# Wire-driven rolling soft robot

## Who needs it and why
- A university robotics laboratory builds its own robots for teaching and for experiments in soft locomotion.
- It needs a small wire-driven soft robot that rolls by changing the shape of its own body. Students will open it, retune it and repair it.

## Volume and cost
- 10 robots a year.
- Materials and bought parts, with a share of the tooling, below €250 each.

## What it must do
- Start from rest unaided and roll forward or back in a straight line. No steering is needed.
- Average at least 100 mm/s on a rubber mat.
- Run untethered for 0.3 h on a charge.
- Return to its rest shape when the power is off.

## Limits
- At rest it fits a 120 mm cube, the size of our storage lockers.
- Mass up to 300 g.
- Wherever a wire is attached to the soft body, the attachment holds three times the drive's greatest pull.
- One hand switch removes all power.
- A worn wire can be changed with hand tools, without breaking a bonded joint.

## What it must fit
- Our chargers take a 7.4 V lithium pack with a three-way JST PH plug: 2 mm pitch, 2 A.
- Our programming lead has five ways at 2.54 mm.
- Students add sensors on a 2.54 mm hole grid.

## Environment
- Dry indoor floors, with ordinary dust.

## Who makes it
- The laboratory's prototype workshop, with two technicians.
- Any forming tool must open in a straight line, without side-moving parts.
- Assembly is by hand at a bench.

**Design reasoning**

## A body that shears, with its weight in the middle

The robot must carry its own drive and throw its own weight. I compare these layouts:

| Choice | Taken | Alternative | Why it loses |
|---|---|---|---|
| Sides | four | three, or six | a triangle with bending corners cannot shear; a hexagon has three free movements and needs more drives |
| Drive | module hung in the middle on four wires | motors at the corners | each face would roll differently, and leads would cross bending corners |
| Motors | one for each diagonal | one for both | at 30° lean one half-diagonal shortens 19.5 mm and the other grows 14.9 mm; a shared drum leaves about 4.5 mm of slack |
| Shell width | 54 mm | 90 mm, as long as the module's housing | about 215 g of silicone instead of 124 g makes 320 g in all |

The rods stand 94 mm apart, in beads of 7 mm, so the outside is 101 mm. At 30° lean the walls' inner faces come within 38 mm of the middle (47·cos 30° − 2.75), and the cover on the cell's corner reaches 34.8 mm. At 84 mm pitch they would touch. A larger shell needs a faster throw.

## Leaning is not enough

At 30° lean the centre of mass is still 23.5 mm behind the leading rod, so the robot must be thrown.

The centre must rise 6.3 mm to pass over that rod. With the whole mass taken at the centre, this needs √(2 × 9.81 × 0.0063) = 0.35 m/s along its arc, or 0.41 m/s level. At this lean the wires move as fast as the centre moves level, so they need at least 410 mm/s. The true figure is higher, because the centre also sinks as the shell shears.

The candidates are N20 gearmotors with one winding and a winding radius of 5.75 mm. The outer rows are scaled by ratio:

| Ratio | Rated torque | Free wire speed |
|---|---|---|
| 30:1 | 13 N·mm | 590 mm/s |
| 50:1 | 21 N·mm | 355 mm/s |
| 75:1 | 32 N·mm | 237 mm/s |

Holding full lean takes 1.3 N at the top wall, or 1.3 × 2 × 5.75 = 15 N·mm at the drum. Eyelet friction brings that to an estimated 17. That rules out 30:1, and 75:1 is far too slow.

I take 50:1, although it misses the simple sum by at least 13%. The gait has to make up the difference: the shell leans back first, rears on its trailing corner and drops forward. This is the main risk. No sum yet shows that the gait covers the gap, so before release the drive needs motors that are faster at the same torque: a lower ratio alone could not hold the lean. Still to be worked out are the wire speed that the throw needs with the sinking counted, and which motor gives it under load, within the module's room and the plug's 2 A.

The bridges limit each motor to 0.83 A, giving 41 N·mm. Both together draw 1.66 A, within the plug's 2 A. The gearbox bushes carry the drums, and the opposed wires cancel much of the side load.

## Walls that push back, but not too hard

The walls must return the robot to square without power. For 55 Shore A silicone I assume 3 MPa. The walls, 5.5 mm thick and 52 mm wide over both bands, have I = 721 mm⁴ each, with 87 mm between beads. All four bend, so the square is half as stiff as two side walls held rigidly at both ends.

- **Spring force at full lean:** 12 × 3 × 721 × 47 / 87³ = 1.85 N, and I allow 1.95 N. The robot's weight helps with 0.65 N, which leaves the 1.3 N above.
- **Buckling, taken as pinned:** π² × 3 × 721 / 87² = 2.8 N, against 1.8 N of steady pull.

At about 1.2 MPa a softer rubber buckles at 1.1 N. At 5.5 MPa a harder one asks about 34 N·mm of the drum before friction. During a throw each wire can pull 3.6 N. Even if both diagonals pull that hard at once, each wall is pressed with at most 3.6 / √2 = 2.5 N. That is only about 10% below buckling, and the modulus is assumed, so the throw must be tried on a first shell. If its walls buckle, the bridges' limit must drop or the walls must be made stiffer.

The shell is two like bands with a 2 mm slit between them. One simple mould makes both, and the shackles hang in the slit. A single wide band would need pockets at its corners, and therefore side-moving cores.

## Holding four thin wires

The wires are braided Vectran, 0.5 mm thick, which does not creep. If one wire takes all the torque it pulls 41 / 5.75 = 7.1 N, so the proof load is 21.4 N.

- **Shackles** ride in the rods' necks. At 18 mm from bow centre to screw and 30° lean, the screw's tip clears the wall by about 0.8 mm in the sharp corner. In the blunt corner 10.5 mm of wire stays free before the eyelet.
- **Rods** see at most 10.7 × 14 / 1.12 = 134 MPa at the neck, and the shackles' bows 10.7 × 1.8 / 0.27 = 71 MPa. Both steels yield at about 200 MPa.
- **Drums** have one groove for each wire of a diagonal. Guards stand 0.2 mm off the flanges, so a slack wire cannot get past.

## Two winches, head to tail

All four wires lie in one plane and cannot resist a tilting moment along the module. The motors therefore point at each other from opposite sides of that plane. Their axes are 15.6 mm apart, which leaves 0.6 mm between the guards.

A carrier holds both winches, and two cups shield the open gears. The cell sits on the front cup, and the board is behind the rear one. The front motor's leads cross the drums' plane in a closed duct that also passes their plug. No lead goes to the shell.

If the shell overruns to 37° of lean, its walls come within 34.8 mm of the middle. The cell's bare corner, at 34 mm, would have only 0.8 mm left and could graze the silicone. Rubbing can wear through the foil and start a fire, so a hard cover, 0.8 mm thick, is glued over that corner along the whole pouch. Each spare cell gets its own.

The board has the five-way header, a three-way PH socket for the pack's plug and a field of 2.54 mm holes. Its slide switch works a transistor in the pack's plus line.

## Pieces for ten robots a year

| Piece | Material | Process | What the process asks |
|---|---|---|---|
| Shell bands | silicone | pressed in a two-part mould | straight pull, bores on pins |
| Corner rods | stainless 303 | sawn, then turned | bar at its stock diameter |
| Shackles | stainless 304 | laser-cut and bent | one strip, one thickness |
| Thimbles | stainless 303 | turned | round form |
| Carrier | PA12 | powder-printed | frees the overhanging sockets |
| Cups | ABS | filament-printed | a flat closed face on the bed |
| Cell cover | ABS | filament-printed | one section all along, printed on end |
| Eyelets | brass C360 | turned, polished | rounded mouths |
| Drums, guards | aluminium 6061-T6 | turned, then drilled; guards also slit on the mill | round form first, holes in a jig |
| Board | FR4, four layers | etched, soldered | a plain outline and round holes |

Gearmotors, pack, connectors, switch and screws are bought.

## Assembly, and changing a wire

1. Screw each motor to its guard. Knot two wires into each drum, wind them on and push the drum onto the shaft, leading the wires down the guard's slits. Tighten its set screw.
2. Thread the eyelets, bond the winches into the carrier and the cover onto the cell, and fit cups, board and cell.
3. Clamp each wire to length at its shackle.
4. Press the rods into the rear band, slide the shackles along them into the necks, and press on the front band.

To change a wire, press off the front band, slide the module out and unplug the cell. Take off the cup opposite the wire's motor; for the rear cup, the board is first unscrewed and unplugged. Free the drum's two wires at their shackles, loosen the set screw through the key hole and draw the drum out. The guard stays bonded.

## Check against the brief

| Target | Verdict |
|---|---|
| 120 mm cube | met: 101 × 101 × 101 mm, switch lever included |
| 300 g | met: I budgeted 210 g, and the pieces add up to about 230 g |
| Start from rest, both ways | not met: by the simple sum the wires are at least 13% too slow; faster motors must be found and tested, and timing must be tuned on the mat, where straight running is to be tested too |
| 100 mm/s | open until faster motors let it roll, then to be tested; I estimate 180 mm/s, without a sum yet |
| 0.3 h | to be tested; 150 mAh at an estimated 0.35 A gives 0.43 h |
| Returns to rest shape | to be tested against gear friction |
| Three times the pull | to be tested; rods and shackles hold it by calculation, but the silicone round the rods and the wire clamp must be pulled |
| One switch | met by the circuit |
| Wire change | met |
| Charger, programming lead, hole grid | plug, header and grid: met; charging: open, the laboratory must tell us the charger's pin order and whether its current suits 150 mAh |
| Dry, dusty floors | dry rooms: met; grip: to be tested; dust: to be tested, since the rear window and the key holes are not sealed |
| €250 | not costed, which must be done before release; served by one mould for both bands, printed cups and catalogue gearmotors |

These weak spots stay open:
- The shell may overrun to about 37°. A shackle can then knock on its eyelet, and the cover on the cell's corner can graze the silicone. Tuning starts at 27° of lean. Only the controller limits the lean, so if tuning cannot prevent the overrun, the shell needs a soft stop. The model still has the 50:1 motors, not the faster ones.
- On a slick floor the robot may stop and have to wind up again. Its grip must be tried on the laboratory's floors; if it slips, the walls need a tread.

design.py (build123d, millimetres) builds the pieces and their assembly, and ends with product, the parts list, where each made piece names the folder of its shop programs. Its other words: bodies: what moves as one, the first standing still; joins: how the copies of a body hold; joints: a tree, each at 0 in the pose drawn; holds_by: the pair that keeps a setting, or hand, or load; couples: gears, screws, belts and cables; rocks: how it rocks; springs: their two ends; cables: drawn only; order: each copy with the way it comes from, and how far; show: about six seconds of the product at work; yearly: how many are made in a year; spec: the ratings, loads, sizes and flows of such a product; drives: what moves each axis. Part 1 of 2:

FILE: design.py
"""Wire-driven rolling soft robot: a soft four-sided shell, and a drive module that hangs in it on four wires.

Each of the module's two drums winds both wires of one diagonal. The shell leans back and is thrown forward:
it rears on its trailing corner.
"""
import math

from build123d import *


# Shell: two like bands of 55 Shore A on four common rods. Much softer walls buckle under the wires, harder ones overload the motors.
PITCH = 94  # rod to rod
LEAN = 18
LEAN_MOST = 30  # either way, limited by the controller
WALL = 5.5
BEAD_D = 7  # round each rod
BEAD_BLEND = 1.5
RIM_R = 0.6
BAND_W = 26
SLIT = 2  # between the bands; the shackles hang in it
SHELL_W = 2 * BAND_W + SLIT
ROD_D = 2.5
ROD_BORE = 2.2  # the silicone grips the rod
ROD_CHAMFER = 0.3
ROD_NECK_D, ROD_NECK_W = 2.25, 2  # the shackle rides in it and keeps the rod from creeping out

# Shackles and wires
SHACKLE_T = 1
SHACKLE_R = 1.3  # inside the bow, which is formed on a mandrel
SHACKLE_GAP = 1.5  # between the legs: less than the rod's neck, so a slack shackle stays on it
SHACKLE_KNEE_R, SHACKLE_KNEE_ANGLE = 1, 20
SHACKLE_L = 18  # rod to screw
SHACKLE_W = 1.6
SHACKLE_EYE_D = 5
SHACKLE_NECK_R = 2
SHACKLE_SCREW_L = 8  # stands three pitches out of its lock nut
WASHER_D, WASHER_T = 5, 0.3  # clamps the wire's tail
NUT_H = 2.8
THIMBLE_D = 5
THIMBLE_W = SHACKLE_GAP
THIMBLE_GROOVE_D = 3.8
THIMBLE_GROOVE_W = 0.7
THIMBLE_CHAMFER = 0.1
WIRE_D = 0.5  # braided Vectran line, 400 N, which does not creep
WIRE_TAIL = 7
M2_CLEAR = 2.2
M2_LOOSE = 2.4  # where a printed piece places the screw

# Housing: z runs along its axis toward the closed face, and the wires lie in z = 0
MODULE_R = 21
MODULE_END = 45  # either way from the wires; leaves 1.8 behind each encoder's magnet
CUP_WALL = 1.8
CUP_FIT = 0.2  # a side, on the spigots
LEAD_IN = 0.5
BED_CHAMFER = 0.4
FLAT_ANGLE = 41
FLAT = 17.5  # axis to the seat of the cell
HEEL = ((FLAT, -17), (6, -24.5))  # corners of the seat's heel, square to the flat and along it
HEEL_R = 1.5
TAPER_FROM = 19
TAPER_R = 17
RING_END = 7
SPIGOT_END = 14
ROOM_R = 16  # inside the spigots
ROOM_FLAT = 13.7
CUP_SCREW_ANGLES = (185, 265)
CUP_SCREW_Z = 10.6
CUP_SCREW_SEAT = 20.6
CUP_SCREW_SPOT_D = 4.8
INSERT_D = 3  # M2 heat-set inserts
CUP_INSERT_L = 3
POST_INSERT_L = 4
POST_HOLE_L = 5.5
POST_D = 6
POST_L = 10
DUCT_Y = 11.5  # takes the front motor's leads past the drums
DUCT = (11.5, 4.4)  # their plug passes through it
DUCT_WALL = 1.2
KEY_HOLE_D = 3  # for the set screws' key, through the carrier and the drum's guard
SOCKET_FROM = 5  # each winch is bonded in a socket, against a ledge
SOCKET_EDGE = 2.5  # off the axis: the other winch passes beside it
SOCKET_FIT = 0.2  # a side, for the glue
LEDGE_T = 2
LEDGE_FIT = 0.3  # a side, round the gearbox, which clocks the winch

# Eyelets, each in a recess that takes the shackle's head when the shell overruns its lean
EYELET_ANGLES = (225, 315, 45, 135)  # in the order of the corners
EYELET_SEAT = 15
RECESS, RECESS_FLARE = (14, 9), 35  # its floor, round the housing and along it
EYELET_HOLE_D = 3.2  # leaves a glue line even if it prints small
EYELET_D = 2.9
EYELET_L = 2.5
EYELET_FLANGE_D = 5
EYELET_FLANGE_T = 0.8
EYELET_BORE = 1.2
EYELET_MOUTH_R = 0.5
EYELET_CHAMFER = 0.2

# N20 gearmotor with encoder
MOTOR_W, MOTOR_H = 12, 10
MOTOR_GEARS_L, MOTOR_CAN_L, MOTOR_L = 9, 15, 32
MOTOR_ENCODER_Z = 26.5  # face to the middle of the encoder's board
MOTOR_SHAFT_D, MOTOR_SHAFT_FLAT, MOTOR_SHAFT_L = 3, 2.5, 10
MOTOR_BOSS_D, MOTOR_BOSS_H = 4, 0.8
MOTOR_SCREW_PITCH, MOTOR_SCREW_L = 9, 3
MOTOR_PLATE_T = 1.5
MOTOR_X = 7.8
M1_6_CLEAR = 1.8

# Drums
DRUM_D = 11
DRUM_FLANGE_D = 13
DRUM_HUB_L = 3.5
DRUM_GROOVE_W = 1.5
DRUM_RIB = 0.8
DRUM_CHAMFER = 0.2
DRUM_BORE_L = 6  # blind: the drum stops on the shaft's tip, 0.9 clear of the motor screws' heads
DRUM_BORE_CHAMFER = 0.3
DRUM_GROOVES = (DRUM_HUB_L + DRUM_GROOVE_W / 2, DRUM_HUB_L + DRUM_RIB + 1.5 * DRUM_GROOVE_W)
DRUM_L = DRUM_HUB_L + 2 * (DRUM_GROOVE_W + DRUM_RIB)
DRUM_MID = sum(DRUM_GROOVES) / 2
DRUM_LIFT = MOTOR_SHAFT_L - DRUM_BORE_L  # motor's face to drum
WIND_R = (DRUM_D + WIRE_D) / 2
KNOT_R, KNOT_D, KNOT_DEPTH = 3.5, 2, 4.6  # pockets for the wires' knots
ANCHOR_D = 0.8  # from each groove to its pocket
SET_SCREW_D, SET_SCREW_PITCH, SET_SCREW_L = 2, 0.4, 5
SET_SCREW_Z = DRUM_HUB_L / 2

# Drum guards
GUARD_D = 15
GUARD_BORE = DRUM_FLANGE_D + 0.4  # a slack wire cannot pass over flange or rib
GUARD_L = 12.5
GUARD_FLOOR = 1.8  # keeps the motor screws' tips 0.5 short of the gears
GUARD_PILOT_D = MOTOR_BOSS_D + 0.03
GUARD_PORT_D = 3  # one for each wire
GUARD_SLIT_W = 1.5  # from each port to the rim: it passes a wire held square to the wall, but not one that runs aslant to its eyelet
GUARD_CHAMFER = 0.3

# Cell and its pad, across the flat and along it
PAD_W, PAD_L, PAD_T = 25, 28, 1.5  # each of the hook and the loop half
PAD_SHIFT = -4.5
CELL_W, CELL_L, CELL_T = 25, 31.5, 6  # two thin cells in one wrap
CELL_GUARD_L = 4.5
CELL_R = 0.3 * CELL_T
CELL_COVER_W, CELL_COVER_T = 8, 0.8  # a hard angle on the corner that an overrun shell can graze
CELL_SHIFT = -10
CELL_FRONT = 43  # its rear end stays out of the shackles' reach when the module tilts

# Board: seen from behind, with its origin on the module's axis
BOARD_TURN = 18
BOARD_SIDE = 39
BOARD_SHIFT = -2.5
BOARD_T = 1.6
BOARD_CORNER = 3  # cut off above the header
BOARD_SCREW_PITCH = 27
SPACER_D, SPACER_L = 4, 3
GRID = 2.54
GRID_HOLE_D = 1
HEADER_AT, HEADER_WAYS = (-8 * GRID, 2 * GRID), 5
CELL_SOCKET_AT, CELL_WAYS, PH_PITCH = (-15.75, -6.4), 3, 2  # JST PH
MOTOR_SOCKETS_AT, MOTOR_WAYS, ZH_PITCH = ((-9.5, 0), (-4.5, 0)), 6, 1.5  # JST ZH
ZH_PLUG_TOP, PH_PLUG_END = 6, 8.25  # where the leads leave the plugs
SOCKET_HOLE_D = 0.75
PLUG_GRIP = 0.04  # a plug is this much wider than its socket
WINDOW_AT, WINDOW = (-7, 0), (11.5, 13)  # in the rear cup, for the motors' plugs
SWITCH_AT, SWITCH_PITCH, SWITCH_LEGS = (0, -16), 2, 8.2
SWITCH_HOLE_D, SWITCH_LEG_HOLE_D = 0.9, 1.5
MOTOR_LEAD_D, CELL_LEAD_D = 0.8, 1

ON_BASE = (Align.CENTER, Align.CENTER, Align.MIN)
UNDER = (Align.CENTER, Align.CENTER, Align.MAX)


def polar(radius, angle, z=0):
    return Vector(radius * math.cos(math.radians(angle)), radius * math.sin(math.radians(angle)), z)


def row(ways, pitch):
    return [(k - (ways - 1) / 2) * pitch for k in range(ways)]


def radial(radius, angle, z=0):
    """A place on the housing, with its z pointing outward."""
    return Plane(polar(radius, angle, z), x_dir=(0, 0, 1), z_dir=polar(1, angle)).location


# The shell's corners about its middle: lower left, lower right, upper right, upper left.
CORNERS = [Vector(i, j) * (PITCH / 2) for i, j in ((-1, -1), (1, -1), (1, 1), (-1, 1))]
SHELL = Plane(origin=(0, 0, (PITCH + BEAD_D) / 2), x_dir=(1, 0, 0), z_dir=(0, -1, 0)).location
BANDS = [SHELL * Pos(0, 0, z) for z in reversed(row(2, BAND_W + SLIT))]
RODS = [SHELL * Pos(corner) for corner in CORNERS]
KNEE = polar(1, SHACKLE_KNEE_ANGLE)
SHACKLE_SLOPE_L = (SHACKLE_R - SHACKLE_GAP / 2 - (SHACKLE_R + SHACKLE_T + SHACKLE_KNEE_R) * (1 - KNEE.X)) / KNEE.Y  # from bow to knee
SHACKLE_SET = SHACKLE_R - ROD_NECK_D / 2  # the wire draws the bow against the neck
SHACKLES = [rod * Rot(0, 0, angle - 180) * Pos(SHACKLE_SET, 0) for rod, angle in zip(RODS, EYELET_ANGLES)]
SHACKLE_SIDE = SHACKLE_GAP / 2 + SHACKLE_T
MODULE = SHELL

# Places in the module. The rear half repeats the front half, turned end for end.
ENDS = (Location(), Rot(0, 180, 0))
MOTOR_Z = DRUM_MID + DRUM_LIFT
LEDGE_END = MOTOR_Z + LEDGE_T
MOTORS = [end * Plane((MOTOR_X, 0, MOTOR_Z), x_dir=(0, 1, 0), z_dir=(0, 0, -1)).location for end in ENDS]
DRUMS = [motor * Pos(0, 0, DRUM_LIFT) for motor in MOTORS]
SET_SCREW = Pos(0, MOTOR_SHAFT_FLAT - MOTOR_SHAFT_D / 2 + SET_SCREW_L, SET_SCREW_Z) * Rot(-90, 0, 0)
EYELETS = [radial(EYELET_SEAT, angle) for angle in EYELET_ANGLES]
CUP_SCREWS = [[end * radial(CUP_SCREW_SEAT, angle, CUP_SCREW_Z) for angle in CUP_SCREW_ANGLES] for end in ENDS]
CUP_INSERT_TOP = ROOM_R + CUP_INSERT_L - CUP_SCREW_SEAT
SEAT = Plane(polar(FLAT, FLAT_ANGLE), x_dir=(0, 0, -1), z_dir=polar(1, FLAT_ANGLE)).location
PAD = SEAT * Pos(PAD_L / 2 - CELL_FRONT, PAD_SHIFT)
CELL = SEAT * Pos(CELL_L / 2 - CELL_FRONT, CELL_SHIFT, 2 * PAD_T)
REAR_FACE = Plane((0, 0, -MODULE_END), x_dir=-polar(1, BOARD_TURN), z_dir=(0, 0, -1)).location
BOARD = REAR_FACE * Pos(0, 0, SPACER_L)

# Places on the board
BOARD_SCREWS = [(x, y) for x in row(2, BOARD_SCREW_PITCH) for y in row(2, BOARD_SCREW_PITCH)]
HEADER = Pos(*HEADER_AT, BOARD_T) * Rot(0, 0, 180)
CELL_SOCKET = Pos(*CELL_SOCKET_AT, BOARD_T) * Rot(0, 0, 180)
MOTOR_SOCKETS = [Pos(*at) * Rot(0, 180, 0) for at in MOTOR_SOCKETS_AT]
SWITCH = Pos(*SWITCH_AT, BOARD_T)
SPARE_HOLES = [  # the prototyping field along the top and both sides
    (i * GRID, j * GRID) for i in range(-8, 7) for j in range(-7, 8)
    if (j >= 6 or i == 6 or (i <= -7 and (j == 5 or j <= -5))) and (i, j) != (-8, 7)
    and all(math.dist((i * GRID, j * GRID), screw) > 3.7 for screw in BOARD_SCREWS)]


def wire_run(groove):
    """Seen from the motor's face: where a wire leaves its groove, and where it enters its eyelet."""
    mouth = (MOTORS[0].inverse() * EYELETS[2 * groove] * Pos(0, 0, -EYELET_L)).position
    leaves = math.degrees(math.atan2(mouth.Y, mouth.X) - math.acos(WIND_R / math.hypot(mouth.X, mouth.Y)))
    return polar(WIND_R, leaves, DRUM_LIFT + DRUM_GROOVES[groove]), mouth


def wire_port(groove):
    """The place on the guard where that wire passes its wall."""
    start, mouth = wire_run(groove)
    run = mouth - start
    port = start + run * (math.sqrt(((GUARD_D + GUARD_BORE) / 4) ** 2 - WIND_R ** 2) / math.hypot(run.X, run.Y))
    return radial(GUARD_D / 2, round(math.degrees(math.atan2(port.Y, port.X))), round(port.Z, 1))


GUARD_PORTS = [wire_port(groove) for groove in (0, 1)]
GUARD_KEY_HOLE = radial(GUARD_D / 2, 90, DRUM_LIFT + SET_SCREW_Z)


def make_shell():
    """One band: four walls between four beads."""
    with BuildPart() as band:
        with BuildSketch() as loop:
            with PolarLocations(PITCH / 2, 4):
                Rectangle(WALL, PITCH)
            with Locations(*CORNERS):
                Circle(BEAD_D / 2)
            fillet(loop.vertices(), BEAD_BLEND)
        extrude(amount=BAND_W / 2, both=True)
        fillet(band.faces().filter_by(Plane.XY).edges(), RIM_R)
        with Locations(*CORNERS):
            Hole(ROD_BORE / 2)
        chamfer([e for e in band.edges(Select.LAST).filter_by(GeomType.CIRCLE)], ROD_CHAMFER)
    return band.part


def make_corner_rod():
    with BuildPart() as rod:
        Cylinder(ROD_D / 2, SHELL_W)
        chamfer(rod.edges().filter_by(GeomType.CIRCLE), ROD_CHAMFER)
        with BuildSketch(Plane.XZ):
            with Locations((ROD_D / 2, 0)):
                Rectangle(ROD_D - ROD_NECK_D, ROD_NECK_W)
        revolve(axis=Axis.Z, mode=Mode.SUBTRACT)
    return rod.part


def make_shackle():
    """A strip closed round the rod, with an eye at each end."""
    with BuildPart() as shackle:
        with BuildSketch():
            with BuildLine():
                bow = CenterArc((0, 0), SHACKLE_R + SHACKLE_T / 2, 180, -90 - SHACKLE_KNEE_ANGLE)
                slope = PolarLine(bow @ 1, SHACKLE_SLOPE_L, -SHACKLE_KNEE_ANGLE)
                knee = JernArc(slope @ 1, slope % 1, SHACKLE_KNEE_R + SHACKLE_T / 2, SHACKLE_KNEE_ANGLE)
                PolarLine(knee @ 1, SHACKLE_L + SHACKLE_EYE_D, 0)
                mirror(about=Plane.XZ)
                offset(amount=SHACKLE_T / 2)
            make_face()
        extrude(amount=SHACKLE_EYE_D, both=True)
        with BuildSketch(Plane.XZ) as leg:
            Rectangle(2 * SHACKLE_L, SHACKLE_W)
            with Locations((SHACKLE_L, 0)):
                Circle(SHACKLE_EYE_D / 2)
            fillet([v for v in leg.vertices() if 0 < v.X < SHACKLE_L], SHACKLE_NECK_R)
            with Locations((SHACKLE_L, 0)):
                Circle(M2_CLEAR / 2, mode=Mode.SUBTRACT)
        extrude(amount=SHACKLE_EYE_D, both=True, mode=Mode.INTERSECT)
    return shackle.part


def make_thimble():
    """Keeps the shackle's eyes apart, and takes a turn of the wire in its groove before the tail goes under the washer."""
    with BuildPart() as thimble:
        Cylinder(THIMBLE_D / 2, THIMBLE_W)
        chamfer(thimble.edges().filter_by(GeomType.CIRCLE), THIMBLE_CHAMFER)
        with BuildSketch(Plane.XZ):
            with Locations((THIMBLE_D / 2, 0)):
                Rectangle(THIMBLE_D - THIMBLE_GROOVE_D, THIMBLE_GROOVE_W)
        revolve(axis=Axis.Z, mode=Mode.SUBTRACT)
        Hole(M2_CLEAR / 2)
    return thimble.part


def flatted(radius, flat):
    """The housing's section: a circle with one flat, which also clocks the cups on the carrier."""
    with BuildSketch() as section:
        Circle(radius)
        with Locations(Rot(0, 0, FLAT_ANGLE) * Pos(flat + radius, 0)):
            Rectangle(2 * radius, 2 * radius, mode=Mode.SUBTRACT)
    return section.sketch


def make_front_cup():
    """Covers the front motor. Its flat runs out into a heel that carries the cell."""
    heel = [Vector(corner).rotate(Axis.Z, FLAT_ANGLE) for corner in HEEL]
    tangent = math.degrees(math.atan2(heel[1].Y, heel[1].X) - math.acos(MODULE_R / heel[1].length))
    with BuildPart() as cup:
        with BuildSketch(Plane.XY.offset(RING_END)) as outline:
            add(flatted(MODULE_R, FLAT))
            Polygon((0, 0), polar(MODULE_R, tangent), heel[1], heel[0], polar(FLAT, FLAT_ANGLE), align=None)
            fillet([outline.vertices().sort_by_distance(corner)[0] for corner in heel], HEEL_R)
        extrude(amount=MODULE_END - RING_END)
        chamfer(cup.edges().group_by(Axis.Z)[-1], BED_CHAMFER)
        with BuildSketch(Plane.XY.offset(RING_END)):
            add(flatted(MODULE_R - CUP_WALL, FLAT - CUP_WALL))
        extrude(amount=MODULE_END - RING_END - CUP_WALL, mode=Mode.SUBTRACT)
        chamfer(cup.faces().sort_by(Axis.Z)[0].inner_wires()[0].edges(), LEAD_IN)
        with Locations(*CUP_SCREWS[0]):
            Cylinder(M2_LOOSE / 2, 2 * CUP_WALL, mode=Mode.SUBTRACT)
            Cylinder(CUP_SCREW_SPOT_D / 2, CUP_WALL, align=ON_BASE, mode=Mode.SUBTRACT)
    return cup.part


def tapered(inset):
    """The rear cup's body, or with an inset the room in it."""
    with BuildPart() as body:
        with BuildSketch(Plane.XZ):
            Polygon((0, -RING_END), (0, inset - MODULE_END), (TAPER_R - inset, inset - MODULE_END),
                    (MODULE_R - inset, -TAPER_FROM), (MODULE_R - inset, -RING_END), align=None)
        revolve(axis=Axis.Z)
        split(bisect_by=Plane(polar(FLAT - inset, FLAT_ANGLE), z_dir=polar(1, FLAT_ANGLE)), keep=Keep.BOTTOM)
    return body.part


def make_rear_cup():
    """Covers the rear motor, and carries the board on four posts."""
    with BuildPart() as cup:
        add(tapered(0))
        with BuildSketch(Plane(REAR_FACE)):
            with Locations(*BOARD_SCREWS):
                Circle(POST_D / 2)
        posts = extrude(amount=-POST_L, mode=Mode.PRIVATE)
        for post in posts.solids():
            add(post.fillet(POST_D / 3, post.edges().group_by(Axis.Z)[-1]))
        add(tapered(CUP_WALL), mode=Mode.SUBTRACT)
        chamfer(cup.faces().sort_by(Axis.Z)[-1].inner_wires()[0].edges(), LEAD_IN)
        with BuildSketch(Plane(REAR_FACE)):
            with Locations(WINDOW_AT):
                RectangleRounded(*WINDOW, 1)
        extrude(amount=-CUP_WALL, mode=Mode.SUBTRACT)
        with Locations(*[REAR_FACE * Pos(at) for at in BOARD_SCREWS]):
            Hole(INSERT_D / 2, POST_HOLE_L)
        with Locations(*CUP_SCREWS[1]):
            Cylinder(M2_LOOSE / 2, 2 * CUP_WALL, mode=Mode.SUBTRACT)
            Cylinder(CUP_SCREW_SPOT_D / 2, CUP_WALL, align=ON_BASE, mode=Mode.SUBTRACT)
    return cup.part


def make_carrier():
    """The housing's middle ring: a spigot for each cup, a socket for each winch, and four recessed eyelet seats."""
    spigot = CUP_WALL + CUP_FIT
    with BuildPart() as carrier:
        extrude(flatted(MODULE_R - spigot, FLAT - spigot), SPIGOT_END, both=True)
        chamfer(carrier.faces().filter_by(Plane.XY).edges(), LEAD_IN)
        extrude(flatted(MODULE_R, FLAT), RING_END, both=True)
        Cylinder(EYELET_SEAT - EYELET_L, 2 * RING_END, mode=Mode.SUBTRACT)
        for way in (1, -1):
            with BuildSketch(Plane.XY.offset(way * RING_END)):
                add(flatted(ROOM_R, ROOM_FLAT))
            extrude(amount=way * SPIGOT_END, mode=Mode.SUBTRACT)
            with BuildSketch(Plane.XY.offset(way * SOCKET_FROM)):
                add(flatted(ROOM_R + 1, ROOM_FLAT + 1))
                with Locations((way * (SOCKET_EDGE - MODULE_R), 0)):
                    Rectangle(2 * MODULE_R, 2 * MODULE_R, mode=Mode.SUBTRACT)
            extrude(amount=way * (LEDGE_END - SOCKET_FROM))
        with BuildSketch():
            with Locations((0, DUCT_Y + DUCT_WALL)):
                RectangleRounded(DUCT[0] + 2 * DUCT_WALL, DUCT[1] + 4 * DUCT_WALL, 2 * DUCT_WALL)
            add(flatted(ROOM_R + 1, ROOM_FLAT + 1), mode=Mode.INTERSECT)
        extrude(amount=LEDGE_END, both=True)
        with BuildSketch():
            with Locations((0, DUCT_Y)):
                RectangleRounded(*DUCT, 1)
        extrude(amount=SPIGOT_END, both=True, mode=Mode.SUBTRACT)
        with Locations(*MOTORS):
            Cylinder(GUARD_D / 2 + SOCKET_FIT, 2 * SPIGOT_END, align=ON_BASE, mode=Mode.SUBTRACT)
            Box(MOTOR_W + 2 * LEDGE_FIT, MOTOR_H + 2 * LEDGE_FIT, SPIGOT_END, align=UNDER, mode=Mode.SUBTRACT)
        with BuildSketch():
            with PolarLocations(EYELET_SEAT, len(EYELET_ANGLES), EYELET_ANGLES[0]):
                depth = MODULE_R - EYELET_SEAT
                flare = depth * math.tan(math.radians(RECESS_FLARE))
                Polygon((0, -RECESS[0] / 2), (depth, -RECESS[0] / 2 - flare), (depth, RECESS[0] / 2 + flare), (0, RECESS[0] / 2), align=None)
        extrude(amount=RECESS[1] / 2, both=True, mode=Mode.SUBTRACT)
        with Locations(*EYELETS):
            Cylinder(EYELET_HOLE_D / 2, EYELET_L + 1, align=UNDER, mode=Mode.SUBTRACT)
        with Locations(*CUP_SCREWS[0], *CUP_SCREWS[1]):
            Cylinder(INSERT_D / 2, MODULE_R - ROOM_R, align=UNDER, mode=Mode.SUBTRACT)
        with Locations(*[drum * SET_SCREW for drum in DRUMS]):
            Cylinder(KEY_HOLE_D / 2, MODULE_R, align=ON_BASE, mode=Mode.SUBTRACT)
    return carrier.part


def make_eyelet():
    with BuildPart() as eyelet:
        Cylinder(EYELET_FLANGE_D / 2, EYELET_FLANGE_T, align=ON_BASE)
        Cylinder(EYELET_D / 2, EYELET_L, align=UNDER)
        chamfer(eyelet.faces().filter_by(Plane.XY).sort_by(Axis.Z)[::2].edges(), EYELET_CHAMFER)
        Hole(EYELET_BORE / 2)
        fillet([e for e in eyelet.edges().filter_by(GeomType.CIRCLE) if e.radius < EYELET_BORE], EYELET_MOUTH_R)
    return eyelet.part


def make_drum():
    """Two grooves, one for each wire of a diagonal. The thick flange holds the set screw, whose tip keys it to the shaft's flat."""
    with BuildPart() as drum:
        Cylinder(DRUM_FLANGE_D / 2, DRUM_L, align=ON_BASE)
        chamfer(drum.edges().filter_by(GeomType.CIRCLE), DRUM_CHAMFER)
        with BuildSketch(Plane.XZ):
            with Locations(*[(DRUM_FLANGE_D / 2, z) for z in DRUM_GROOVES]):
                Rectangle(DRUM_FLANGE_D - DRUM_D, DRUM_GROOVE_W)
        revolve(axis=Axis.Z, mode=Mode.SUBTRACT)
        Cylinder(MOTOR_SHAFT_D / 2, DRUM_BORE_L, align=ON_BASE, mode=Mode.SUBTRACT)  # N20 shaft
        chamfer(drum.faces().sort_by(Axis.Z)[0].inner_wires()[0].edges(), DRUM_BORE_CHAMFER)
        for side, z in zip((1, -1), DRUM_GROOVES):
            with Locations((side * KNOT_R, 0, DRUM_L)):
                Hole(KNOT_D / 2, KNOT_DEPTH)
            with Locations(Pos(side * KNOT_R, 0, z) * Rot(0, side * 90, 0)):
                Cylinder(ANCHOR_D / 2, DRUM_D, align=ON_BASE, mode=Mode.SUBTRACT)
        with Locations(Pos(0, 0, SET_SCREW_Z) * Rot(-90, 0, 0)):
            Cylinder(SET_SCREW_D / 2, DRUM_D, align=ON_BASE, mode=Mode.SUBTRACT)
    return drum.part


def make_drum_guard():
    """A cup on the motor's face that closes the drum's grooves, but for a port for each wire. The wires come in with the drum, down two slits."""
    with BuildPart() as guard:
        Cylinder(GUARD_D / 2, GUARD_L, align=ON_BASE)
        with Locations((0, 0, GUARD_L)):
            Hole(GUARD_BORE / 2, GUARD_L - GUARD_FLOOR)
        ends = guard.faces().filter_by(Plane.XY).sort_by(Axis.Z)
        chamfer([*ends[0].edges(), *ends[-1].inner_wires()[0].edges()], GUARD_CHAMFER)
        Hole(GUARD_PILOT_D / 2)  # N20 face: the boss and two M1.6 screws
        with GridLocations(MOTOR_SCREW_PITCH, 0, 2, 1):
            Hole(M1_6_CLEAR / 2)
        with Locations(*GUARD_PORTS):
            Hole(GUARD_PORT_D / 2, GUARD_D / 4)
            Box(GUARD_L, GUARD_SLIT_W, GUARD_D / 2, align=(Align.MIN, Align.CENTER, Align.CENTER), mode=Mode.SUBTRACT)
        with Locations(GUARD_KEY_HOLE):
            Hole(KEY_HOLE_D / 2, GUARD_D / 4)
    return guard.part


def make_control_board():
    with BuildPart() as board:
        with BuildSketch() as outline:
            with Locations((BOARD_SHIFT, 0)):
                Rectangle(BOARD_SIDE, BOARD_SIDE)
            chamfer(outline.vertices().group_by(Axis.X)[0].sort_by(Axis.Y)[-1], BOARD_CORNER)
        extrude(amount=BOARD_T)
        with Locations(*BOARD_SCREWS):
            Hole(M2_LOOSE / 2)
        with Locations(*SPARE_HOLES, *[Vector(HEADER_AT) + (0, y) for y in row(HEADER_WAYS, GRID)]):
            Hole(GRID_HOLE_D / 2)
        with Locations(*[Vector(CELL_SOCKET_AT) + (0, y) for y in row(CELL_WAYS, PH_PITCH)],
                       *[Vector(at) + (0, y) for at in MOTOR_SOCKETS_AT for y in row(MOTOR_WAYS, ZH_PITCH)]):
            Hole(SOCKET_HOLE_D / 2)
        with Locations(SWITCH_AT):
            with GridLocations(SWITCH_PITCH, 0, 3, 1):
                Hole(SWITCH_HOLE_D / 2)
            with GridLocations(SWITCH_LEGS, 0, 2, 1):
                Hole(SWITCH_LEG_HOLE_D / 2)
    return board.part


def make_cell_cover():
    """Keeps the silicone off the foil, along the pouch's outermost corner."""
    with BuildPart() as cover:
        with BuildSketch(Plane.YZ.offset(-CELL_L / 2)):
            with Locations((0, CELL_T / 2)):
                RectangleRounded(CELL_W + 2 * CELL_COVER_T, CELL_T + 2 * CELL_COVER_T, CELL_R + CELL_COVER_T)
                RectangleRounded(CELL_W, CELL_T, CELL_R, mode=Mode.SUBTRACT)
            with Locations((CELL_COVER_W - CELL_W / 2, CELL_T / 3)):
                Rectangle(CELL_W, CELL_W, align=(Align.MAX, Align.MIN), mode=Mode.INTERSECT)
        extrude(amount=CELL_L - CELL_GUARD_L)
    return cover.part


# Bought parts, to their catalogue sizes


def make_gearbox():
    """Its face lies on z = 0, with the shaft toward +z."""
    with BuildPart() as gearbox:
        Box(MOTOR_W, MOTOR_H, MOTOR_PLATE_T, align=UNDER)
        with Locations((0, 0, 1 - MOTOR_GEARS_L)):
            Box(MOTOR_W, MOTOR_H, 1, align=UNDER)
        with Locations(*[(way * (MOTOR_W / 2 - 1.1), way * (1.1 - MOTOR_H / 2)) for way in (1, -1)]):
            Cylinder(1, MOTOR_GEARS_L, align=UNDER)  # posts
        with Locations((-1.8, -1.8, -MOTOR_GEARS_L), (2.6, 2, -MOTOR_GEARS_L)):
            Cylinder(2.6, 4, align=ON_BASE)  # middle gears
        Cylinder(MOTOR_BOSS_D / 2, MOTOR_BOSS_H, align=ON_BASE)
        Cylinder(MOTOR_SHAFT_D / 2 + 0.03, 2 * MOTOR_PLATE_T, mode=Mode.SUBTRACT)
        with GridLocations(MOTOR_SCREW_PITCH, 0, 2, 1):
            Hole(0.8, MOTOR_PLATE_T)
    return gearbox.part


def make_motor():
    with BuildPart() as motor:
        with BuildSketch(Plane.XY.offset(-MOTOR_GEARS_L)):
            Circle(MOTOR_W / 2)
            Rectangle(MOTOR_W + 1, MOTOR_H, mode=Mode.INTERSECT)
        extrude(amount=-MOTOR_CAN_L)
        with Locations((0, 0, -MOTOR_GEARS_L - MOTOR_CAN_L)):
            Cylinder(2.5, 1, align=UNDER)  # rear bearing
            with GridLocations(8, 0, 2, 1):
                Box(0.4, 1.8, 2, align=UNDER)  # terminals
    return motor.part


def make_encoder():
    with BuildPart() as encoder:
        with Locations((0, 0, -MOTOR_ENCODER_Z)):
            Box(MOTOR_W, MOTOR_H, 1)
            with Locations((3, 0, -0.5), (0, 3, -0.5)):
                Box(2, 2, 1, align=UNDER)  # Hall sensors
            Cylinder(0.5, 4, align=UNDER)
        with Locations((0, 0, -MOTOR_L)):
            Cylinder(3.8, 3, align=ON_BASE)  # magnet
    return encoder.part


def make_motor_shaft():
    with BuildPart() as shaft:
        with BuildSketch(Plane.XY.offset(-4.5)):
            Circle(3.3)
            with PolarLocations(3.5, 22):
                Rectangle(0.9, 0.5)  # teeth of the last gear
        extrude(amount=2.8)
        with Locations((0, 0, MOTOR_SHAFT_L)):
            Cylinder(MOTOR_SHAFT_D / 2, MOTOR_SHAFT_L + 2, align=UNDER)
        with Locations((0, MOTOR_SHAFT_FLAT, MOTOR_BOSS_H + 0.2)):
            Box(MOTOR_SHAFT_D, MOTOR_SHAFT_D, MOTOR_SHAFT_L, align=ON_BASE, mode=Mode.SUBTRACT)
    return shaft.part


def make_pad():
    with BuildPart() as pad:
        Box(PAD_L, PAD_W, PAD_T, align=ON_BASE)
    return pad.part


def make_cell():
    with BuildPart() as cell:
        with Locations((-CELL_GUARD_L / 2, 0)):
            Box(CELL_L - CELL_GUARD_L, CELL_W, CELL_T, align=ON_BASE)
        fillet(cell.edges().filter_by(Axis.X), CELL_R)
        fillet(cell.faces().sort_by(Axis.X)[0].edges(), 0.12 * CELL_T)
        with Locations(((CELL_L - CELL_GUARD_L) / 2, 0, CELL_T / 2)):
            Box(CELL_GUARD_L, CELL_W - 3, CELL_T - 1.4)  # protection board, under tape
        fillet(cell.faces().sort_by(Axis.X)[-1].edges(), 0.5)
    return cell.part


def make_header_pins():
    """An angled 2.54 mm header that points to +x."""
    with BuildPart() as pins:
        with GridLocations(0, GRID, 1, HEADER_WAYS):
            with Locations((0, 0, GRID / 2 + 0.32)):
                Box(0.64, 0.64, 4.6, align=UNDER)
            with Locations((5, 0, GRID / 2)):
                Box(10, 0.64, 0.64)
    return pins.part


def make_header_bar():
    with BuildPart() as bar:
        with Locations((1.5 + GRID / 2, 0)):
            Box(GRID, HEADER_WAYS * GRID, GRID, align=ON_BASE)
        add(make_header_pins(), mode=Mode.SUBTRACT)
    return bar.part


def make_motor_plug(grip=PLUG_GRIP):
    with BuildPart() as plug:
        with Locations((0.45, 0, ZH_PLUG_TOP)):
            Box(2.5, 9.3 + grip, 5, align=UNDER)
            Box(3.4, 10.5, 1.5, align=UNDER)  # collar
            with Locations((1.25, 0)):
                Box(0.9, 4, 5, align=UNDER)  # key
    return plug.part


def make_motor_socket():
    with BuildPart() as socket:
        with Locations((0.45, 0)):
            Box(3.5, 10.5, 4.5, align=ON_BASE)
        with GridLocations(0, ZH_PITCH, 1, MOTOR_WAYS):
            Cylinder(0.25, 2.7, align=UNDER)
        add(make_motor_plug(grip=0), mode=Mode.SUBTRACT)
    return socket.part


def make_cell_plug(grip=PLUG_GRIP):
    with BuildPart() as plug:
        with Locations((PH_PLUG_END - 3.4, 0, 2.4)):
            Box(6.8, 6.6 + grip, 3.4)
            with Locations((0, 0, 1.7)):
                Box(6.8, 2, 1.4)  # key
            with Locations((2.9, 0)):
                Box(1, 7.8, 4.4)  # collar
    return plug.part


def make_cell_socket():
    with BuildPart() as socket:
        with Locations((2.45, 0)):
            Box(7.6, 7.9, 4.8, align=ON_BASE)
        with GridLocations(0, PH_PITCH, 1, CELL_WAYS):
            Box(0.5, 0.5, 3.4, align=UNDER)
        add(make_cell_plug(grip=0), mode=Mode.SUBTRACT)
    return socket.part


def make_switch_body():
    with BuildPart() as body:
        Box(8.6, 4.4, 4.5, align=ON_BASE)
        with Locations((0, 0, 4.5)):
            Box(4.2, 1.7, 1, align=UNDER, mode=Mode.SUBTRACT)
        with GridLocations(SWITCH_PITCH, 0, 3, 1):
            Box(0.6, 0.4, 3.2, align=UNDER)
        with GridLocations(SWITCH_LEGS, 0, 2, 1):
            Box(0.3, 1.1, 3, align=UNDER)
    return body.part


def make_switch_lever():
    with BuildPart() as lever:
        with Locations((-SWITCH_PITCH / 2, 0, 3.55)):
            Box(2, 1.5, 2.95, align=ON_BASE)
    return lever.part


def make_screw(d, length, head_d, head_h, key):
    """Socket cap screw; a set screw has no head."""
    with BuildPart() as screw:
        Cylinder(d / 2, length, align=UNDER)
        if head_h:
            Cylinder(head_d / 2, head_h, align=ON_BASE)
        chamfer(screw.faces().sort_by(Axis.Z)[0].edges(), 0.12 * d)
        with BuildSketch(Plane.XY.offset(head_h)):
            RegularPolygon(key / 2, 6, major_radius=False)
        extrude(amount=-0.55 * d, mode=Mode.SUBTRACT)
    return screw.part


def make_motor_screw():
    with BuildPart() as screw:
        Cylinder(1.6, 1.3, align=ON_BASE)
        fillet(screw.faces().sort_by(Axis.Z)[-1].edges(), 0.7)
        Cylinder(0.8, MOTOR_SCREW_L, align=UNDER)
        with Locations((0, 0, 1.3)):
            for turn in (0, 90):
                Box(1.6, 0.4, 0.7, rotation=(0, 0, turn), align=UNDER, mode=Mode.SUBTRACT)
    return screw.part


def make_nut():
    with BuildPart() as nut:
        with BuildSketch():
            RegularPolygon(2, 6, major_radius=False)
        extrude(amount=1.8)
        Cylinder(1.9, NUT_H, align=ON_BASE)  # holds the nylon ring
        Hole(1)
    return nut.part


def make_washer():
    with BuildPart() as washer:
        Cylinder(WASHER_D / 2, WASHER_T, align=ON_BASE)
        Hole(M2_CLEAR / 2)
    return washer.part


def make_insert(length):
    with BuildPart() as insert:
        Cylinder(INSERT_D / 2, length, align=UNDER)
        Hole(1)
    return insert.part


def make_spacer():
    with BuildPart() as spacer:
        Cylinder(SPACER_D / 2, SPACER_L, align=ON_BASE)
        chamfer(spacer.edges().filter_by(GeomType.CIRCLE), 0.2)
        Hole(M2_CLEAR / 2)
    return spacer.part

if __name__ == "__main__":
    rod, shackle, thimble, eyelet, drum = make_corner_rod(), make_shackle(), make_thimble(), make_eyelet(), make_drum()
    band, guard, washer = make_shell(), make_drum_guard(), make_washer()
    gearbox, motor, encoder, shaft, pad = make_gearbox(), make_motor(), make_encoder(), make_motor_shaft(), make_pad()
    motor_socket, motor_plug, motor_screw, nut = make_motor_socket(), make_motor_plug(), make_motor_screw(), make_nut()
    shackle_screw, cup_screw, board_screw = (make_screw(2, length, 3.8, 2, 1.5) for length in (SHACKLE_SCREW_L, 5, 8))
    set_screw = make_screw(SET_SCREW_D, SET_SCREW_L, 0, 0, 0.9)
    cup_insert, post_insert, spacer = make_insert(CUP_INSERT_L), make_insert(POST_INSERT_L), make_spacer()
    eyes = [place * Pos(SHACKLE_L, 0) * Rot(90, 0, 0) for place in SHACKLES]
    assembly = Compound(children=[
        *[place * band for place in BANDS],  # Shell
        *[place * rod for place in RODS],  # Corner rod
        *[place * shackle for place in SHACKLES],  # Shackle
        *[place * thimble for place in eyes],  # Thimble
        *[place * Pos(0, 0, SHACKLE_SIDE) * washer for place in eyes],  # Shackle washer
        *[place * Pos(0, 0, SHACKLE_SIDE + WASHER_T) * shackle_screw for place in eyes],  # Shackle screw
        *[place * Rot(180, 0, 0) * Pos(0, 0, SHACKLE_SIDE) * nut for place in eyes],  # Shackle nut
        MODULE * make_carrier(),  # Carrier-1
        MODULE * make_front_cup(),  # Front cup-1
        MODULE * make_rear_cup(),  # Rear cup-1
        *[MODULE * place * eyelet for place in EYELETS],  # Eyelet
        *[MODULE * place * Pos(0, 0, CUP_INSERT_TOP) * cup_insert for end in CUP_SCREWS for place in end],  # Cup insert
        *[MODULE * place * cup_screw for end in CUP_SCREWS for place in end],  # Cup screw
        *[MODULE * place * gearbox for place in MOTORS],  # Gearbox
        *[MODULE * place * motor for place in MOTORS],  # Motor
        *[MODULE * place * encoder for place in MOTORS],  # Encoder
        *[MODULE * place * shaft for place in MOTORS],  # Motor shaft
        *[MODULE * place * guard for place in MOTORS],  # Drum guard
        *[MODULE * place * Pos(x, 0, GUARD_FLOOR) * motor_screw for place in MOTORS for x in row(2, MOTOR_SCREW_PITCH)],  # Motor screw
        *[MODULE * place * drum for place in DRUMS],  # Drum
        *[MODULE * place * SET_SCREW * set_screw for place in DRUMS],  # Set screw
        MODULE * PAD * pad,  # Hook pad-1
        MODULE * PAD * Pos(0, 0, PAD_T) * pad,  # Loop pad-1
        MODULE * CELL * make_cell(),  # Cell-1
        MODULE * CELL * make_cell_cover(),  # Cell cover-1
        *[MODULE * REAR_FACE * Pos(at) * post_insert for at in BOARD_SCREWS],  # Post insert
        *[MODULE * REAR_FACE * Pos(at) * spacer for at in BOARD_SCREWS],  # Spacer
        *[MODULE * BOARD * Pos(*at, BOARD_T) * board_screw for at in BOARD_SCREWS],  # Board screw
        MODULE * BOARD * make_control_board(),  # Control board-1
        MODULE * BOARD * HEADER * make_header_bar(),  # Header bar-1
        MODULE * BOARD * HEADER * make_header_pins(),  # Header pins-1
        MODULE * BOARD * SWITCH * make_switch_body(),  # Switch body-1
        MODULE * BOARD * SWITCH * make_switch_lever(),  # Switch lever-1
        MODULE * BOARD * CELL_SOCKET * make_cell_socket(),  # Cell socket-1
        MODULE * BOARD * CELL_SOCKET * make_cell_plug(),  # Cell plug-1
        *[MODULE * BOARD * place * motor_socket for place in MOTOR_SOCKETS],  # Motor socket
        *[MODULE * BOARD * place * motor_plug for place in MOTOR_SOCKETS],  # Motor plug
    ])


def spot(place, *point):
    return list((place * Pos(*point)).position)


def way(place, *direction):
    return list((place * Pos(*direction)).position - place.position)


def copies(name, *numbers):
    return [f"{name}-{n}" for n in numbers]


def fitting(n):
    return [f"{name}-{n}" for name in ("Shackle", "Thimble", "Shackle washer", "Shackle screw", "Shackle nut")]


def tension_wire(k):
    """From where it leaves the drum, through port and eyelet, to the thimble of corner k; its inner knot and its turns are left out"""
    motor, eyelet = MODULE * MOTORS[k % 2], MODULE * EYELETS[k]
    start, mouth = wire_run(k // 2)
    along = way(motor, (mouth - start).normalized())
    return {"d": WIRE_D, "finish": "light grey", "through": [
        [DRUM_JOINTS[k % 2], spot(motor, start), along],
        ["module", spot(motor, start + (mouth - start) * 0.8), along],
        ["module", spot(eyelet, 0, 0, -EYELET_L), way(eyelet, 0, 0, 1)],
        ["module", spot(eyelet, 0, 0, EYELET_FLANGE_T), way(eyelet, 0, 0, 1)],
        [SHACKLE_BODIES[k], spot(SHACKLES[k], SHACKLE_L + THIMBLE_GROOVE_D / 2, 0, 0), way(SHACKLES[k], -1, 0, 0)]]}


def wire_tail(k):
    """The wire's end, by which it is drawn to length before the washer clamps it."""
    side = -SHACKLE_SIDE - WASHER_T / 2
    return {"d": WIRE_D, "finish": "light grey", "through": [
        [SHACKLE_BODIES[k], spot(SHACKLES[k], SHACKLE_L, side, WASHER_D / 2), way(SHACKLES[k], 0, 0, 1)],
        [SHACKLE_BODIES[k], spot(SHACKLES[k], SHACKLE_L - WIRE_TAIL / 2, side, WIRE_TAIL), way(SHACKLES[k], -1, 0, 0.5)]]}


def leads(d, colours, path):
    """Wires side by side. A station of the path is a place in the module, a point, a heading, and the step from wire to wire."""
    return [{"d": d, "finish": f"{colour} pvc", "through": [
        ["module", spot(MODULE * place, Vector(point) + Vector(step) * k), way(MODULE * place, *heading)] for place, point, heading, step in path]}
        for colour, k in zip(colours, row(len(colours), 1))]


MOTOR_COLOURS = ("white", "blue", "green", "yellow", "black", "red")
# Each motor's lead has a loop of slack, so that the board lifts far enough to reach its plugs.
FRONT_LEADS = leads(MOTOR_LEAD_D, MOTOR_COLOURS, [
    (MOTORS[0], (MOTOR_W / 2, 0, -MOTOR_ENCODER_Z), (1, 0, 0), (0, ZH_PITCH, 0)),
    (ENDS[0], (0, 12.5, 36), (-1, 0, 0), (0, 1, 0)),
    (ENDS[0], (-8, 3, 35), (0, -1, -0.2), (-1, 0, 0)),
    (ENDS[0], (-8, -3, 27), (0, 0, -1), (-1, 0, 0)),
    (ENDS[0], (-5, 5, 21), (0.5, 1, -0.1), (-1, 0, 0)),
    (ENDS[0], (0, DUCT_Y, SPIGOT_END), (0, 0, -1), (-1, 0, 0)),
    (ENDS[0], (0, DUCT_Y, -LEDGE_END), (0, 0, -1), (-1, 0, 0)),
    (ENDS[0], (7, 7, -26), (0.5, -0.4, -1), (-0.6, -0.8, 0)),
    (BOARD * MOTOR_SOCKETS[0], (0, 0, ZH_PLUG_TOP), (0, 0, -1), (0, -ZH_PITCH, 0))])
REAR_LEADS = leads(MOTOR_LEAD_D, MOTOR_COLOURS, [
    (MOTORS[1], (-MOTOR_W / 2, 0, -MOTOR_ENCODER_Z), (-1, 0, 0), (0, ZH_PITCH, 0)),
    (ENDS[0], (-6.8, -10.5, -30), (0.1, 0, 1), (-1, 0, 0)),
    (ENDS[0], (-0.5, -11, -21), (1, 0, 0), (0, -0.5, 0.9)),
    (ENDS[0], (5, -6, -30), (0, 0.6, -1), (0.6, -0.7, -0.4)),
    (BOARD * MOTOR_SOCKETS[1], (0, 0, ZH_PLUG_TOP), (0, 0, -1), (0, -ZH_PITCH, 0))])
CELL_LEADS = leads(CELL_LEAD_D, ("#6a1c22", "#4a3a20", "black"), [
    (CELL, (CELL_L / 2, 0, CELL_T / 2), (1, 0, 0), (0, 1.1, 0)),
    (BOARD, (-25, -4, -28), (0, -0.3, 1), (0, 1.1, 0)),
    (BOARD, (-33, -13, -9), (-1, -0.4, 0.5), (0, 1.1, 0)),
    (BOARD, (-41, -14, -2), (0, 0.3, 1), (0, 1.1, 0)),
    (BOARD * CELL_SOCKET, (PH_PLUG_END, 0, 2.4), (-1, 0, 0), (0, -PH_PITCH, 0))])

# From square to full lean the top wall travels THROW along x, and the drum of the short diagonal winds in STROKE of each wire.
THROW = PITCH * math.sin(math.radians(LEAN_MOST))
STROKE = PITCH * (math.cos(math.radians(45)) - math.cos(math.radians(45 + LEAN_MOST / 2)))
DRUM_SWING = math.degrees(STROKE / WIND_R)
RATED, PEAK = 0.021, 0.041  # N m at a drum: steadily (a quarter of stall), and at the bridge's current limit
WIRE_PULL = 1000 * PEAK / WIND_R  # newtons, if one wire takes it all
DRUM_JOINTS = ("drum A", "drum B")
SHACKLE_BODIES = ("left shackle", "right shackle", "top", "top")
ALONG_X, ALONG_Y = [1, 0, 0], [0, 1, 0]
AHEAD, BEHIND = [0, -1, 0], [0, 1, 0]
GEARMOTOR = "micro metal gear motor N20, high power, 6 V, 50:1, 590 rpm, stall 0.084 N m at 1.6 A, encoder"
SLIDE_SWITCH = "slide switch SPDT, 8.6 x 4.4, 2 mm travel, lever 2"
PIN_HEADER = "pin header 1x5, 2.54 mm pitch, angled"
HOOK_AND_LOOP = "hook-and-loop tape, self-adhesive, 25 x 28"

product = {
    "name": "Wire-driven rolling soft robot",
    "yearly": 10,
    "pieces": {
        "Shell": {"folder": "shell", "material": "silicone", "finish": "#1233d8 rubber"},
        "Corner rod": {"folder": "corner_rod", "material": "stainless steel 303", "finish": "stainless steel"},
        "Shackle": {"folder": "shackle", "material": "stainless steel 304", "finish": "stainless steel"},
        "Thimble": {"folder": "thimble", "material": "stainless steel 303", "finish": "stainless steel"},
        "Carrier": {"folder": "carrier", "material": "PA12", "finish": "white plastic"},
        "Front cup": {"folder": "front_cup", "material": "ABS", "finish": "white plastic"},
        "Rear cup": {"folder": "rear_cup", "material": "ABS", "finish": "white plastic"},
        "Eyelet": {"folder": "eyelet", "material": "brass C360", "finish": "brass"},
        "Drum": {"folder": "drum", "material": "aluminium 6061-T6", "finish": "aluminium",
                 "threads": [{"male": False, "d": SET_SCREW_D, "pitch": SET_SCREW_PITCH, "from": [0, DRUM_FLANGE_D / 2, SET_SCREW_Z], "to": [0, MOTOR_SHAFT_D / 2, SET_SCREW_Z]}]},
        "Drum guard": {"folder": "drum_guard", "material": "aluminium 6061-T6", "finish": "aluminium"},
        "Control board": {"folder": "control_board", "material": "FR4", "finish": "#c9b98f plastic"},
        "Cell cover": {"folder": "cell_cover", "material": "ABS", "finish": "white plastic"},
        "Gearbox": {"bought": GEARMOTOR, "material": "brass", "finish": "brass", "grams": 3.5,
                    "threads": [{"male": False, "d": 1.6, "pitch": 0.35, "from": [x, 0, 0], "to": [x, 0, -MOTOR_PLATE_T]} for x in row(2, MOTOR_SCREW_PITCH)]},
        "Motor": {"bought": GEARMOTOR, "material": "steel", "finish": "zinc steel", "grams": 6},
        "Encoder": {"bought": GEARMOTOR, "material": "circuit board and magnet", "finish": "dark green plastic", "grams": 1},
        "Motor shaft": {"bought": GEARMOTOR, "material": "steel", "finish": "steel", "grams": 1.5},
        "Cell": {"bought": "lithium polymer pack 2S of pouch cells 302530, 7.4 V, 150 mAh, 20 C, with protection and balancing board, thermistor and leads",
                 "material": "foil pouch, lithium polymer", "finish": "silver foil", "grams": 9.5},
        "Hook pad": {"bought": HOOK_AND_LOOP, "material": "nylon", "finish": "black plastic", "grams": 0.4},
        "Loop pad": {"bought": HOOK_AND_LOOP, "material": "nylon", "finish": "black plastic", "grams": 0.4},
        "Header bar": {"bought": PIN_HEADER, "material": "pbt", "finish": "black plastic", "grams": 0.1},
        "Header pins": {"bought": PIN_HEADER, "material": "brass, gold flash", "finish": "gold", "grams": 0.27},
        "Switch body": {"bought": SLIDE_SWITCH, "material": "zinc steel", "finish": "zinc steel", "grams": 0.37},
        "Switch lever": {"bought": SLIDE_SWITCH, "material": "pom", "finish": "black plastic", "grams": 0.04},
        "Cell socket": {"bought": "JST S3B-PH-K socket, 3 ways, 2 A", "material": "nylon", "finish": "white plastic", "grams": 0.25},
        "Cell plug": {"bought": "JST PHR-3 plug, 3 ways, 2 A", "material": "nylon", "finish": "white plastic", "grams": 0.2},
        "Motor socket": {"bought": "JST B6B-ZR socket, 6 ways, 1 A", "material": "nylon", "finish": "white plastic", "grams": 0.2},
        "Motor plug": {"bought": "JST ZHR-6 plug, 6 ways, 1 A", "material": "nylon", "finish": "white plastic", "grams": 0.2},
        "Spacer": {"bought": "round spacer M2 x 3, bore 2.2, outside 4, nylon", "material": "nylon", "finish": "white plastic", "grams": 0.03},
        "Shackle screw": {"bought": "ISO4762 M2x8", "finish": "stainless steel"},
        "Shackle washer": {"bought": "ISO7089 M2", "finish": "stainless steel"},
        "Shackle nut": {"bought": "nylon-insert lock nut M2, DIN 985 pattern, 4 across flats, 2.8 high", "material": "stainless steel", "finish": "stainless steel", "grams": 0.15,
                        "threads": [{"male": False, "d": 2, "pitch": 0.4, "from": [0, 0, 0], "to": [0, 0, NUT_H]}]},
        # The screws below carry a nylon locking patch
        "Cup screw": {"bought": "ISO4762 M2x5", "finish": "blackened steel"},
        "Board screw": {"bought": "ISO4762 M2x8", "finish": "stainless steel"},
        "Motor screw": {"bought": "ISO7045 M1.6x3"},
        "Set screw": {"bought": "ISO4026 M2x5"},
        "Cup insert": {"bought": "INSERT M2x3"},
        "Post insert": {"bought": "INSERT M2x4"},
    },
    "bodies": {
        "sole": [*copies("Shell", 1, 2), *copies("Corner rod", 1, 2)],
        "top": [*copies("Corner rod", 3, 4), *fitting(3), *fitting(4)],
        "left shackle": fitting(1),
        "right shackle": fitting(2),
        "module": [
            *[f"{name}-1" for name in ("Carrier", "Front cup", "Rear cup", "Hook pad", "Loop pad", "Cell", "Cell cover", "Control board", "Header bar", "Header pins", "Switch body", "Cell socket", "Cell plug")],
            *[f"{name}-{n}" for name in ("Gearbox", "Motor", "Encoder", "Drum guard", "Motor socket", "Motor plug") for n in (1, 2)],
            *[f"{name}-{n}" for name in ("Eyelet", "Cup insert", "Cup screw", "Motor screw", "Post insert", "Spacer", "Board screw") for n in (1, 2, 3, 4)]],
        **{name: [f"Motor shaft-{n}", f"Drum-{n}", f"Set screw-{n}"] for n, name in enumerate(DRUM_JOINTS, 1)},
        "switch lever": ["Switch lever-1"],
    },
    "joins": [
        *[[rod, band, "press"] for rod in copies("Corner rod", 1, 2, 3, 4) for band in copies("Shell", 1, 2)],
        *[[part, "Carrier-1", "glue"] for part in (*copies("Eyelet", 1, 2, 3, 4), *copies("Drum guard", 1, 2))],
        # The inserts are knurled and melted in
        *[[insert, "Carrier-1", "press"] for insert in copies("Cup insert", 1, 2, 3, 4)],
        *[[insert, "Rear cup-1", "press"] for insert in copies("Post insert", 1, 2, 3, 4)],
        ["Hook pad-1", "Front cup-1", "glue"], ["Loop pad-1", "Cell-1", "glue"], ["Cell cover-1", "Cell-1", "glue"],
        *[[part, "Control board-1", "solder"] for part in ("Header pins-1", "Switch body-1", "Cell socket-1", "Motor socket-1", "Motor socket-2")],
        # The plugs hold by their contacts and a friction lock, and pull out by hand
        ["Cell plug-1", "Cell socket-1", "press"], ["Motor plug-1", "Motor socket-1", "press"], ["Motor plug-2", "Motor socket-2", "press"],
    ],
    "joints": [
        {"name": "shear", "type": "slide", "on": "sole", "moves": "top", "at": spot(SHELL), "axis": ALONG_X, "range": [-THROW, THROW]},
        # The module has no hinge: it hangs where the diagonals cross, goes half as far as the top wall and turns with them
        {"name": "sway", "type": "hinge", "on": "sole", "moves": "module", "at": [0, 0, (BEAD_D - PITCH) / 2], "axis": ALONG_Y},
        *[{"name": name, "type": "hinge", "on": "module", "moves": name, "at": spot(MODULE * place), "axis": ALONG_Y, "range": [-DRUM_SWING, DRUM_SWING]} for name, place in zip(DRUM_JOINTS, MOTORS)],
        *[{"name": name, "type": "hinge", "on": "sole", "moves": name, "at": spot(place), "axis": ALONG_Y} for name, place in zip(SHACKLE_BODIES[:2], RODS)],
        {"name": "switch", "type": "slide", "on": "module", "moves": "switch lever", "at": spot(MODULE * BOARD * SWITCH, 0, 0, 4), "axis": way(MODULE * BOARD * SWITCH, 1, 0, 0),
         "range": [0, SWITCH_PITCH], "holds_by": ["Switch lever-1", "Switch body-1"]},
    ],
    "couples": [
        {"follows": "shear", "drive": "drum A", "ratio": THROW / DRUM_SWING, "cable": True},
        {"follows": "drum B", "drive": "shear", "ratio": DRUM_SWING / THROW, "cable": True},
        {"follows": "sway", "drive": "drum A", "ratio": LEAN_MOST / 2 / DRUM_SWING, "cable": True},
        *[{"follows": name, "drive": drum, "ratio": LEAN_MOST / 2 / DRUM_SWING, "cable": True} for name, drum in zip(SHACKLE_BODIES, DRUM_JOINTS)],
    ],
    # The bands' side walls are the leaf springs that carry the top wall and bring it back to square
    "springs": [{"copy": f"Shell-{n}", "from": ["sole", spot(place, 0, -PITCH / 2, 0)], "to": ["top", spot(place, 0, PITCH / 2, 0)]} for n, place in enumerate(BANDS, 1)],
    "rocks": {"axis": ALONG_Y, "centre": spot(RODS[1]), "range": [0, 90]},
    "drives": [{"joint": name, "by": [f"Gearbox-{n}", f"Motor shaft-{n}"], "rated": RATED, "peak": PEAK, "speed": 3000} for n, name in enumerate(DRUM_JOINTS, 1)],
    # Rails:   pack, 7.4 V, 0.35 A mean and 1.7 A peak, over three leads (plus, thermistor, minus), a 2 A plug, a 2 A fuse and the MOSFET
    #          that the switch works; the bridges hang straight on it and pulse it down to 6 V; logic, 3.3 V 40 mA, from the regulator
    # Motors:  each on a bridge of its own, 0.4 A rms and limited to 0.83 A, over the white and red wires of its six-way lead (plug 1 A);
    #          a bridge brakes by shorting its motor
    # Sensors: each encoder on a timer of the controller, over the other four wires; each bridge's shunt on the controller's converter;
    #          the inertial sensor on the board, by I2C
    # Homing:  unpowered, the shell springs square. At each start both drums wind in until their currents rise, and then trade wire
    #          until the inertial sensor finds the module square to the floor
    # Stop:    the slide switch cuts every rail
    "cables": [*[wire(k) for wire in (tension_wire, wire_tail) for k in range(4)], *FRONT_LEADS, *REAR_LEADS, *CELL_LEADS],
